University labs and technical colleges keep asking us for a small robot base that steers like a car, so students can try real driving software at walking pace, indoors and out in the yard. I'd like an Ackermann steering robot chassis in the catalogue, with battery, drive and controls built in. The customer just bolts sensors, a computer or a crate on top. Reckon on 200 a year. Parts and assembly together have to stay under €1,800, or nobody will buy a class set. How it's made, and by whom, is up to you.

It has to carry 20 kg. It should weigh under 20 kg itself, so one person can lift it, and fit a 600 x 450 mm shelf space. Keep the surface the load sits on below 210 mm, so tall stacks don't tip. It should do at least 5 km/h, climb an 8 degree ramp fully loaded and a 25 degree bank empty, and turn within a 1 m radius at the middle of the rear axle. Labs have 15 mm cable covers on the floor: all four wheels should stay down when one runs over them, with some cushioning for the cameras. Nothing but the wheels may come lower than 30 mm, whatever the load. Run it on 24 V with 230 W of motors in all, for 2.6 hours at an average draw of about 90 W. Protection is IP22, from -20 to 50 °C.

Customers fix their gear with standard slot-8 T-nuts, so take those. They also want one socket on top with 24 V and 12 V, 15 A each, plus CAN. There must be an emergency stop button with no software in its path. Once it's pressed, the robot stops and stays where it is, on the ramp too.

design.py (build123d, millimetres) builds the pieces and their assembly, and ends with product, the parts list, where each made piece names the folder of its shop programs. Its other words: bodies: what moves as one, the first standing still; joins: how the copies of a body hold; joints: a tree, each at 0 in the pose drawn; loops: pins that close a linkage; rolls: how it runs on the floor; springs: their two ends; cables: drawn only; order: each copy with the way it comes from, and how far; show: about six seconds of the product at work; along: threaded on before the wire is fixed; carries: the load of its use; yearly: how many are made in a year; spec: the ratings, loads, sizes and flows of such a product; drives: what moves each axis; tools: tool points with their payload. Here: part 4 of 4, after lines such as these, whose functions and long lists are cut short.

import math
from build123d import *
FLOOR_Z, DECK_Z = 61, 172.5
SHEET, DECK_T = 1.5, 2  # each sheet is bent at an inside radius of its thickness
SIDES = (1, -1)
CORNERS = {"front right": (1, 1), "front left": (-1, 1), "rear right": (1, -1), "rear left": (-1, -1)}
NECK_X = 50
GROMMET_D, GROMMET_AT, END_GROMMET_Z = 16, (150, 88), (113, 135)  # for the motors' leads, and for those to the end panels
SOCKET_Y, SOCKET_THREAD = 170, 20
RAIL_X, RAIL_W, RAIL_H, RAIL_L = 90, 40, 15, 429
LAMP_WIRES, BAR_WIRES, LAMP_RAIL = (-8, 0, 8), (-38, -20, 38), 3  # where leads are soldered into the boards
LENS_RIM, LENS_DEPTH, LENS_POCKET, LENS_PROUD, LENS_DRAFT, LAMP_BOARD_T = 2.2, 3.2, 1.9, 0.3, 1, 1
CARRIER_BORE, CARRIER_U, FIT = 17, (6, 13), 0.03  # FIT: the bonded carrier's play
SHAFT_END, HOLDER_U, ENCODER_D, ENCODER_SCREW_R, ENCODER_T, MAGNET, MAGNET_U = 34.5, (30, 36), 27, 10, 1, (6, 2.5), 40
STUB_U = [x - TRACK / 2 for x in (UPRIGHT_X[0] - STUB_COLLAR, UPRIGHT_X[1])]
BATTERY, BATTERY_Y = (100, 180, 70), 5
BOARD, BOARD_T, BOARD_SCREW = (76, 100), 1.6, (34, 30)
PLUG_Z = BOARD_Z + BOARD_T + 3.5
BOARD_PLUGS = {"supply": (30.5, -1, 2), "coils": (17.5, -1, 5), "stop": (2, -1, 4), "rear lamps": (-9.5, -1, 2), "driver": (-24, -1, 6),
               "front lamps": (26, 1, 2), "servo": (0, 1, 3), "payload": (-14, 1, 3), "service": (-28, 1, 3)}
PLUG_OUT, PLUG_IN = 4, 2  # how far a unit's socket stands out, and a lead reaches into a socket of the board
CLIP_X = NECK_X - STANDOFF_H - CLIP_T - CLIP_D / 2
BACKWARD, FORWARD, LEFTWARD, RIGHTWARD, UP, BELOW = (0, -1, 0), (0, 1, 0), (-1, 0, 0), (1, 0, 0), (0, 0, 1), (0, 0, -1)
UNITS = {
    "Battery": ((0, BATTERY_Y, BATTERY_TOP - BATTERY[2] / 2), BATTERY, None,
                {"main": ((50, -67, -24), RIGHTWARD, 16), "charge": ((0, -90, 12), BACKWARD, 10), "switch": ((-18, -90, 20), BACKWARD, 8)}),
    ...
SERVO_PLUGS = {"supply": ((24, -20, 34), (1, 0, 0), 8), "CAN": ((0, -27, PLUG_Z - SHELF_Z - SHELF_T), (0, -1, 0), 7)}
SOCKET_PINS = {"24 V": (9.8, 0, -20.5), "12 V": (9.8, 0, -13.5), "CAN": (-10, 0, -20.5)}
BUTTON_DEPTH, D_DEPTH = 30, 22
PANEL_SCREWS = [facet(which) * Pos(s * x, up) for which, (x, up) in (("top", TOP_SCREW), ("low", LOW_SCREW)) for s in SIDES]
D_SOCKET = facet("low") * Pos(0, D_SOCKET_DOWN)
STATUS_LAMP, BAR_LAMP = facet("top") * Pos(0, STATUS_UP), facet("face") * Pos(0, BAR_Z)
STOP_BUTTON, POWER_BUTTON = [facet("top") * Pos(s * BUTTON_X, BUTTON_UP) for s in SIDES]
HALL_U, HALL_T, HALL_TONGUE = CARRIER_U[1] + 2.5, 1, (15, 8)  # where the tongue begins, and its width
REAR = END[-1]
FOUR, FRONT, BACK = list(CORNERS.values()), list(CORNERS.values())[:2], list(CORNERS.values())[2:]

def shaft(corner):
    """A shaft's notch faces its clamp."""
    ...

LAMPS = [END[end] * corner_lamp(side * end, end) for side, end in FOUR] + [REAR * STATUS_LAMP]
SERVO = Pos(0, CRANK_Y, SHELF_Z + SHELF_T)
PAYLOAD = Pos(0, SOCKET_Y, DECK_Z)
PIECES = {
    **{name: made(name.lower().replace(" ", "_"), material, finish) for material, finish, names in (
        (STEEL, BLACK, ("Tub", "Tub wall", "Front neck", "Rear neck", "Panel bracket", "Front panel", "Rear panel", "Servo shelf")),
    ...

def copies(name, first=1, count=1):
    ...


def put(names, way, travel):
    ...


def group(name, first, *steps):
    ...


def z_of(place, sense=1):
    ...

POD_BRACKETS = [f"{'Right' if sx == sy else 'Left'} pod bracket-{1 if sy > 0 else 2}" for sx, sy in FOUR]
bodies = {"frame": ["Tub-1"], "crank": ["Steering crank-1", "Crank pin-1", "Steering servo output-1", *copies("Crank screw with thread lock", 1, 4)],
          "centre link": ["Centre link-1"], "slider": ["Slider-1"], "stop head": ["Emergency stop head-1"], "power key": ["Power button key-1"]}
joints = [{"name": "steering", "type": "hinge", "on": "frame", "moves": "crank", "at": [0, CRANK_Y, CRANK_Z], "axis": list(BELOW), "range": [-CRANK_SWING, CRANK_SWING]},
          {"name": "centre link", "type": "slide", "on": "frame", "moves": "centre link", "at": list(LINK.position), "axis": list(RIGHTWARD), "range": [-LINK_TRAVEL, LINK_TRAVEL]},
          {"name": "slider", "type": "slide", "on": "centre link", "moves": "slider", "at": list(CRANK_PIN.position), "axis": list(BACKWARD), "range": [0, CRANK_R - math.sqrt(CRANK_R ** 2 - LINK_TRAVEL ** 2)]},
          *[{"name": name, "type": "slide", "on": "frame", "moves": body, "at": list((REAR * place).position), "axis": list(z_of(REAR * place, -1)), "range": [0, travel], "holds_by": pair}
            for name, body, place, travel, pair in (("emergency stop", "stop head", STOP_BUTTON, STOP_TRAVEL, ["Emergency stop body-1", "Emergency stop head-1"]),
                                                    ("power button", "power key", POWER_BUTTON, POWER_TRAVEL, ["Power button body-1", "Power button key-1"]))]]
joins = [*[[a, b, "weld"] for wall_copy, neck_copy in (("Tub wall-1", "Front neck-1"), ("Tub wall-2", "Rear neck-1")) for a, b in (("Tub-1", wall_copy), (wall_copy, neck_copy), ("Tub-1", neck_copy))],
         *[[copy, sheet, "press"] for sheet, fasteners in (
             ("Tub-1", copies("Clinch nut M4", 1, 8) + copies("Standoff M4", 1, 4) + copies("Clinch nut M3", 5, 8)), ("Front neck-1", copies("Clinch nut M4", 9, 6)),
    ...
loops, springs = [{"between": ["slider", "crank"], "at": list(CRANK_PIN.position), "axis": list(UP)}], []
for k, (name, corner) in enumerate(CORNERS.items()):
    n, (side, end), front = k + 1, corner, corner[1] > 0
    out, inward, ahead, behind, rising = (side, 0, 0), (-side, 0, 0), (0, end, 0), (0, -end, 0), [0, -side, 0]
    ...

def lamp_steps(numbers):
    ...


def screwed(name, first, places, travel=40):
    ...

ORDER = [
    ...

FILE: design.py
    put(copies("Battery pad", 1, 2), UP, 130), put("Battery-1", UP, 130),
    group("battery clamp", "Battery clamp-1", put(copies("Clinch nut M3", 1, 4), BELOW, 80), put(copies("Battery pad", 3, 2), BELOW, 80)),
    put("@battery clamp", UP, 120), put(copies("Battery clamp screw with thread lock", 1, 4), UP, 120),
    group("control box", "Control box-1", put(copies("Standoff M3", 1, 4), BELOW, 20), put("Control board-1", UP, 30), put(copies("Board screw with thread lock", 1, 4), UP, 40), put("Control lid-1", UP, 40)),
    put("@control box", UP, 50), put(copies("Box screw with thread lock", 1, 4), UP, 50),
    group("front panel", "Front panel-1", *lamp_steps((1, 2)), put("Bar lens-1", (0, -1, 0), 60), put("Bar board-1", (0, -1, 0), 60),
          put(["Service socket-1", "Service socket flap-1"], z_of(D_SOCKET), 50), put("Socket plate-1", z_of(D_SOCKET, -1), 60),
          put(copies("Socket screw with thread lock", 1, 2), z_of(D_SOCKET), 40)),
    put("@front panel", (0, 1, 0), 70), *screwed("Panel screw with thread lock", 1, PANEL_SCREWS),
    group("rear panel", "Rear panel-1", *lamp_steps((3, 4, 5)), put(["Emergency stop body-1", "Emergency stop head-1"], z_of(REAR * STOP_BUTTON), 60),
          put(["Power button body-1", "Power button light ring-1", "Power button key-1"], z_of(REAR * POWER_BUTTON), 60), put(copies("Button nut", 1, 2), z_of(REAR * STOP_BUTTON, -1), 70),
          put(["Charging socket-1", "Charging socket cap-1"], z_of(REAR * D_SOCKET), 50), put("Socket plate-2", z_of(REAR * D_SOCKET, -1), 60),
          put(copies("Socket screw with thread lock", 3, 2), z_of(REAR * D_SOCKET), 40)),
    put("@rear panel", (0, -1, 0), 70), *screwed("Panel screw with thread lock", 5, [REAR * place for place in PANEL_SCREWS]),
    *[step for n, ((sx, sy), bracket) in enumerate(zip(FOUR, POD_BRACKETS), 1) for step in (
        group(f"pod bracket {n}", bracket, put(f"Clinch nut M3-{12 + n}", (0, -sy, 0), 20)),
        put(f"@pod bracket {n}", (sx, 0, 0), 110), put(copies("Pod bracket screw with thread lock", 2 * n - 1, 2), (sx, 0, 0), 110))],
    group("deck", "Deck-1", put(copies("Rail", 1, 2), UP, 30), put(copies("Rail end screw with thread lock", 1, 4), BELOW, 50), put(copies("Rail cap", 1, 4), UP, 30), put(copies("Rail cap screw", 1, 4), BELOW, 50),
          put(["Payload socket-1", "Payload socket cap-1"], UP, 50), put("Payload socket nut-1", BELOW, 50)),
    put("@deck", UP, 60), put(copies("Rail screw with thread lock", 1, 8), UP, 40),
    *[step for n, s in enumerate(SIDES, 1) for step in (
        group(f"pod {n}", f"Pod skin-{n}", put([f"Pod lug-{n}", f"Pod lug-{n + 2}"], (-s, 0, 0), 40), put(f"Pod end-{n}", (0, 1, 0), 70), put(f"Pod end-{n + 2}", (0, -1, 0), 70)),
        put(f"@pod {n}", (s, 0, 0), 110))],
    *[{"put": [f"Pod screw with thread lock-{n}"], "path": [[0, sy * 35, 0], [0, 0, -120]]} for n, (_, sy) in enumerate(FOUR, 1)],
]


# ================================================================ cables
def laid(d, corners, body="frame"):
    """Straight runs from corner to corner, with bends of a little over three diameters."""
    points = [Vector(p) for p in corners]
    ways = [(b - a).normalized() for a, b in zip(points, points[1:])]
    through = [(points[0], ways[0])]
    for corner, before, after in zip(points[1:], ways, ways[1:]):
        back = 3.3 * d * math.tan(math.radians(before.get_angle(after)) / 2)
        through += [(corner - before * back, before), (corner + after * back, after)]
    return [[body, list(p), list(way)] for p, way in through + [(points[-1], ways[-1])]]


def cable(d, finish, *corners):
    return {"d": d, "finish": finish, "through": laid(d, corners)}


def pair(d, apart, *corners):
    """A red and a black core side by side; apart is the way from one to the other at the start."""
    points, aside = [Vector(p) for p in corners], Vector(apart) * (d / 2 + 0.1)
    ways = [(b - a).normalized() for a, b in zip(points, points[1:])]
    shifts = [aside]
    for before, after in zip(ways, ways[1:]):
        mitre = (before + after).normalized()
        shifts.append(aside - before * (aside.dot(mitre) / before.dot(mitre)))
        aside -= mitre * 2 * aside.dot(mitre)
    return [cable(d, finish, *[p + shift * pole for p, shift in zip(points, shifts + [aside])]) for pole, finish in zip(SIDES, (POWER, SHEATH))]


def plug(name, which):
    origin, (place, way, _) = (SERVO.position, SERVO_PLUGS[which]) if name == "Servo" else (Vector(UNITS[name][0]), UNITS[name][3][which])
    return origin + Vector(place) + Vector(way) * PLUG_OUT


def board(which, out=-PLUG_IN, aside=0):
    x, end, _ = BOARD_PLUGS[which]
    return Vector(x + aside, BATTERY_Y + end * (BOARD[1] / 2 + out), PLUG_Z)


def behind(place, depth, x=0, y=0):
    return (place * Pos(x, y, -depth)).position


def lamp_leads(run, lamp, x=0):
    """A red and a black wire along run(pole) to the two rails of a lamp's board."""
    return [cable(1.3, finish, *run(pole), *[behind(lamp, LAMP_DEPTH + depth, x, pole * LAMP_RAIL) for depth in (12, 0)]) for pole, finish in zip(SIDES, (POWER, SHEATH))]


def from_board(which, out, *corners):
    return lambda pole: [Vector(p) + (pole * BOARD_PLUGS[which][1] * 1.25, 0, 0) for p in (board(which), board(which, out), *corners)]


def from_lamp(lamp, x, *corners):
    return lambda pole: [*[behind(lamp, LAMP_DEPTH + depth, x, pole * LAMP_RAIL) for depth in (0, 9)], *[Vector(p) + (0, 2 * pole, 0) for p in corners]]


def in_lane(which, *corners):
    """From a socket of the driver back to the lane behind the battery, and along it through corners (x, z)."""
    start = plug("Motor driver", which)
    return [start, (start.X, LANE_Y, start.Z), *[(x, LANE_Y, z) for x, z in corners]]


def to_neck(which, end):
    return cable(PHASE_D, SHEATH, *in_lane(which, (end.X, end.Z)), end)


def motor_cables(corner, name):
    """From the driver across the tub, through clip and grommet, in a free bow to the shaft's end, where they are potted, and on to winding, Hall board and encoder."""
    side, (y, z), hub = corner[0], GROMMET_AT, f"rear {name} upright"
    inside = lambda *points: [(shaft(corner) * Pos(point)).position for point in points]
    leads = []
    for d, kind, rise, r in ((PHASE_D, "motor", -1.5, 1.6), (SENSOR_D, "sensors", 2.5, -2.5)):
        descent = [(x, height + rise) for x, height in ((-30, z + 15), (10, z))] * (side > 0)
        in_frame = [*in_lane(f"{name} {kind}", *descent, (side * CLIP_X, z + rise)), (side * CLIP_X, -y, z + rise), (side * (NECK_X + 4), -y, z + rise)]
        in_shaft = inside((r, 0, STUB_U[0] - 2), (r, 0, -20))
        bow = (Vector(in_frame[-1]) + in_shaft[0]) / 2 + Vector(-side * r, 0, rise / 2) * 0.75, (in_shaft[0] - Vector(in_frame[-1]) - Vector(side * 50, 0, 0)).normalized()
        leads.append({"d": d, "finish": SHEATH, "through": [*laid(d, in_frame), ["frame", *map(list, bow)], *laid(d, in_shaft, hub)]})
    cores = [(2, inside((1.6, t, -20), (1.6, t, -5), (21.5, t, -3), (21.5, t, CARRIER_U[1] + 0.5))) for t in (-2.1, 0, 2.1)]
    cores += [(1.5, inside((-1.5, 0, -20), (-1.5, 0, 0), (17, 0, 2), (17, 0, HALL_U))), (1.8, inside((-3.2, 0, -20), (-3.2, 0, 4), (0, 0, 14), (0, 0, HOLDER_U[1] - ENCODER_PLUG)))]
    return leads + [{"d": d, "finish": SHEATH, "through": laid(d, run, hub)} for d, run in cores]


LAMP_DEPTH, POWER, SHEATH, SIGNAL = SHEET + LENS_DEPTH + LAMP_BOARD_T, "#b3202a rubber", "black rubber", "grey rubber"
CORE_D = {10: 6, 6: 4.8, 2.5: 3}  # thin-wall vehicle cable: mm2, and the diameter over its insulation
PHASE_D, SENSOR_D, ENCODER_PLUG, LANE_Y = 5, 3, 4, -100  # 3 x 1.5 mm2 and 8 x 0.08 mm2 in their sheaths; the height of the encoder's socket
FUSE_X, payload_pin = UNITS["Fuse box"][0][0], lambda which: PAYLOAD.position + Vector(SOCKET_PINS[which])
LOW_WAY, HIGH_WAY = END_GROMMET_Z

product = {
    "name": "Ackermann steering robot chassis",
    "yearly": 200,
    "pieces": PIECES,
    "bodies": bodies,
    "joins": joins,
    "joints": joints,
    "loops": loops,
    "springs": springs,
    "rolls": {"along": [0, 1, 0], "wheels": [[f"{name} wheel", f"Tyre-{n}"] for n, name in enumerate(CORNERS, 1)]},
    "drives": [*[{"joint": f"{name} wheel", "by": [f"Hub motor stator-{n}", f"Hub motor rotor-{n}"], "rated": 3.9, "peak": 10, "speed": 1476} for n, name in enumerate(("rear right", "rear left"), 1)],
               {"joint": "steering", "by": ["Steering servo-1", "Steering servo output-1"], "rated": 6, "peak": 12, "speed": 120}],
    "tools": [{"on": "Deck-1", "at": [0, 0, DECK_Z + RAIL_H], "payload_kg": 20}],
    "carries": [{"on": copies("Rail", 1, 2), "newtons": 196}],
    # Supplies from 10 A and the lamps' leads are a red and a black core; the other cables have their cores in one sheath. Plugs are not drawn
    # Supply rails
    #   24 V 50 A   10 mm2    battery, whose protection board the power button switches -> fuse box; the charging socket feeds the battery with 10 A by 2.5 mm2, through the pack's 15 A charge fuse
    #   24 V 30 A   6 mm2     fuse box -> contactor -> motor driver, which limits its draw to 20 A
    #   24 V 5 A    0.75 mm2  the contactor's fused tap -> steering servo (3 A at peak)
    #   24 V 15 A   2.5 mm2   fuse box -> payload socket
    #   12 V 15 A   2.5 mm2   fuse box (15 A) -> converter -> payload socket
    #   24 V 2 A    0.34 mm2  fuse box -> control board, which makes its own 5 V and 3.3 V, switches lamps and coils, and feeds the driver's logic
    # Hub motors: one channel of the driver each (14 A at peak), by three phases of 1.5 mm2 through the hollow shaft; they also brake and hold
    # Braking: the driver's chopper puts what the battery refuses into the brake resistor
    # Hall sensors and wheel encoders: the driver's inputs with 5 V, by eight cores through the hollow shaft; its logic supply keeps them alive during a stop
    # Steering servo with its own encoder, motor driver, payload socket and service socket: CAN from the control board, ended there and in the payload's plug
    # Emergency stop: the first contact feeds the driver's enable input and the coils of contactor and brake relay; the second tells the controller.
    #   With the button pressed or the supply gone, all three drives are cut, and the relay falls back and shorts both motors' phases, which brakes the robot
    #   to rest on the level and to a creep on a slope
    "cables": [
        *pair(CORE_D[10], FORWARD, plug("Battery", "main"), (FUSE_X, *tuple(plug("Battery", "main"))[1:]), plug("Fuse box", "in")),
        *pair(CORE_D[6], RIGHTWARD, plug("Fuse box", "contactor"), (FUSE_X, plug("Fuse box", "contactor").Y, plug("Contactor", "in").Z), plug("Contactor", "in")),
        *pair(CORE_D[6], RIGHTWARD, *in_lane("supply", (FUSE_X, plug("Contactor", "driver").Z)), plug("Contactor", "driver")),
        cable(5, SHEATH, plug("Contactor", "servo"), (FUSE_X, 110, 75.5), (FUSE_X, 110, 143), plug("Servo", "supply")),
        *pair(CORE_D[2.5], RIGHTWARD, plug("Fuse box", "converter"), (FUSE_X, 3, 146), (FUSE_X, 26, 132), plug("Converter", "in")),
        *pair(CORE_D[2.5], FORWARD, plug("Fuse box", "payload"), (50, -30, 152), (50, 80, 152), (38, 105, 152), (38, SOCKET_Y, 152), payload_pin("24 V")),
        *pair(CORE_D[2.5], FORWARD, plug("Converter", "out"), (38, 74, 159), (38, SOCKET_Y, 159), payload_pin("12 V")),
        *pair(CORE_D[2.5], RIGHTWARD, behind(REAR * D_SOCKET, D_DEPTH), behind(REAR * D_SOCKET, D_DEPTH + 8), plug("Battery", "charge")),
        cable(3.5, SHEATH, plug("Fuse box", "control"), board("supply", 23), board("supply")),
        cable(3.5, SIGNAL, behind(REAR * POWER_BUTTON, BUTTON_DEPTH), behind(REAR * POWER_BUTTON, BUTTON_DEPTH + 9), (-2.5, -205, HIGH_WAY - 2), (-2.5, -165, HIGH_WAY - 2), (-18, -115, 120.3), plug("Battery", "switch")),
        cable(3.5, SIGNAL, behind(REAR * STOP_BUTTON, BUTTON_DEPTH), behind(REAR * STOP_BUTTON, BUTTON_DEPTH + 9), (2.5, -205, HIGH_WAY - 2), (2.5, -165, HIGH_WAY - 2), board("stop", 80), board("stop")),
        cable(3, SIGNAL, board("coils", aside=3.5), board("coils", 48, 3.5), (60, -93, 143), (60, 22, 120), (FUSE_X, 22, 120), plug("Contactor", "coil")),
        cable(3, SIGNAL, board("coils", aside=-3.5), board("coils", 45, -3.5), (14, -110, 144), (plug("Brake relay", "coil").X, -110, 144), plug("Brake relay", "coil")),
        cable(3.5, SIGNAL, board("driver"), board("driver", 33), (plug("Motor driver", "control").X, -78, PLUG_Z), plug("Motor driver", "control")),
        cable(3, SIGNAL, board("servo"), plug("Servo", "CAN")),
        cable(3, SIGNAL, board("payload"), board("payload", 18), (-31, 94, PLUG_Z), (-31, SOCKET_Y, 152), payload_pin("CAN")),
        cable(3, SIGNAL, board("service"), board("service", 12), (-38, 84, PLUG_Z), (-38, 150, PLUG_Z), (0, 174, LOW_WAY), behind(D_SOCKET, D_DEPTH + 8), behind(D_SOCKET, D_DEPTH)),
        *lamp_leads(from_board("front lamps", 20, (31, 90, PLUG_Z), (31, 148, PLUG_Z), (0, 176, HIGH_WAY), (0, 200, HIGH_WAY)), BAR_LAMP, BAR_WIRES[1]),
        *lamp_leads(from_board("rear lamps", 80, (0, -165, HIGH_WAY + 2.5), (0, -215, HIGH_WAY + 2.5)), LAMPS[4]),
        *[lead for s, lamp in zip(SIDES, LAMPS) for lead in lamp_leads(from_lamp(BAR_LAMP, s * BAR_WIRES[0]), lamp)],
        *[lead for s, lamp in zip(SIDES, LAMPS[2:]) for lead in lamp_leads(from_lamp(LAMPS[4], s * LAMP_WIRES[2], (s * LAMP_WIRES[2], -249, 124), (s * 58, -249, 124)), lamp)],
        *motor_cables(BACK[0], "right"),
        *motor_cables(BACK[1], "left"),
        *[to_neck(f"{name} brake", plug("Brake relay", name)) for name in ("left", "right")],
        to_neck("resistor", plug("Brake resistor", "in")),
    ],
    "order": ORDER,
    "show": [{"light": True, "seconds": 0.4},
             *[{"move": {"roll": roll, "steering": steering, **{f"{name} suspension": 18 * (name == lifted) for name in CORNERS}}, "seconds": seconds}
               for roll, steering, lifted, seconds in ((220, 0, None, 1), (380, 30, None, 0.9), (600, -30, None, 1.3), (720, 0, None, 0.7),
                                                       (810, 0, "front left", 0.6), (900, 0, "rear left", 0.7), (970, 0, None, 0.5))]],
    "spec": {"size": [405, 545, 190], "grams": 18000, "volts": 24, "watts": 230, "ip": 22, "run_hours": 2.6, "use": "vehicle, outdoor", "celsius": [-20, 50]},
}
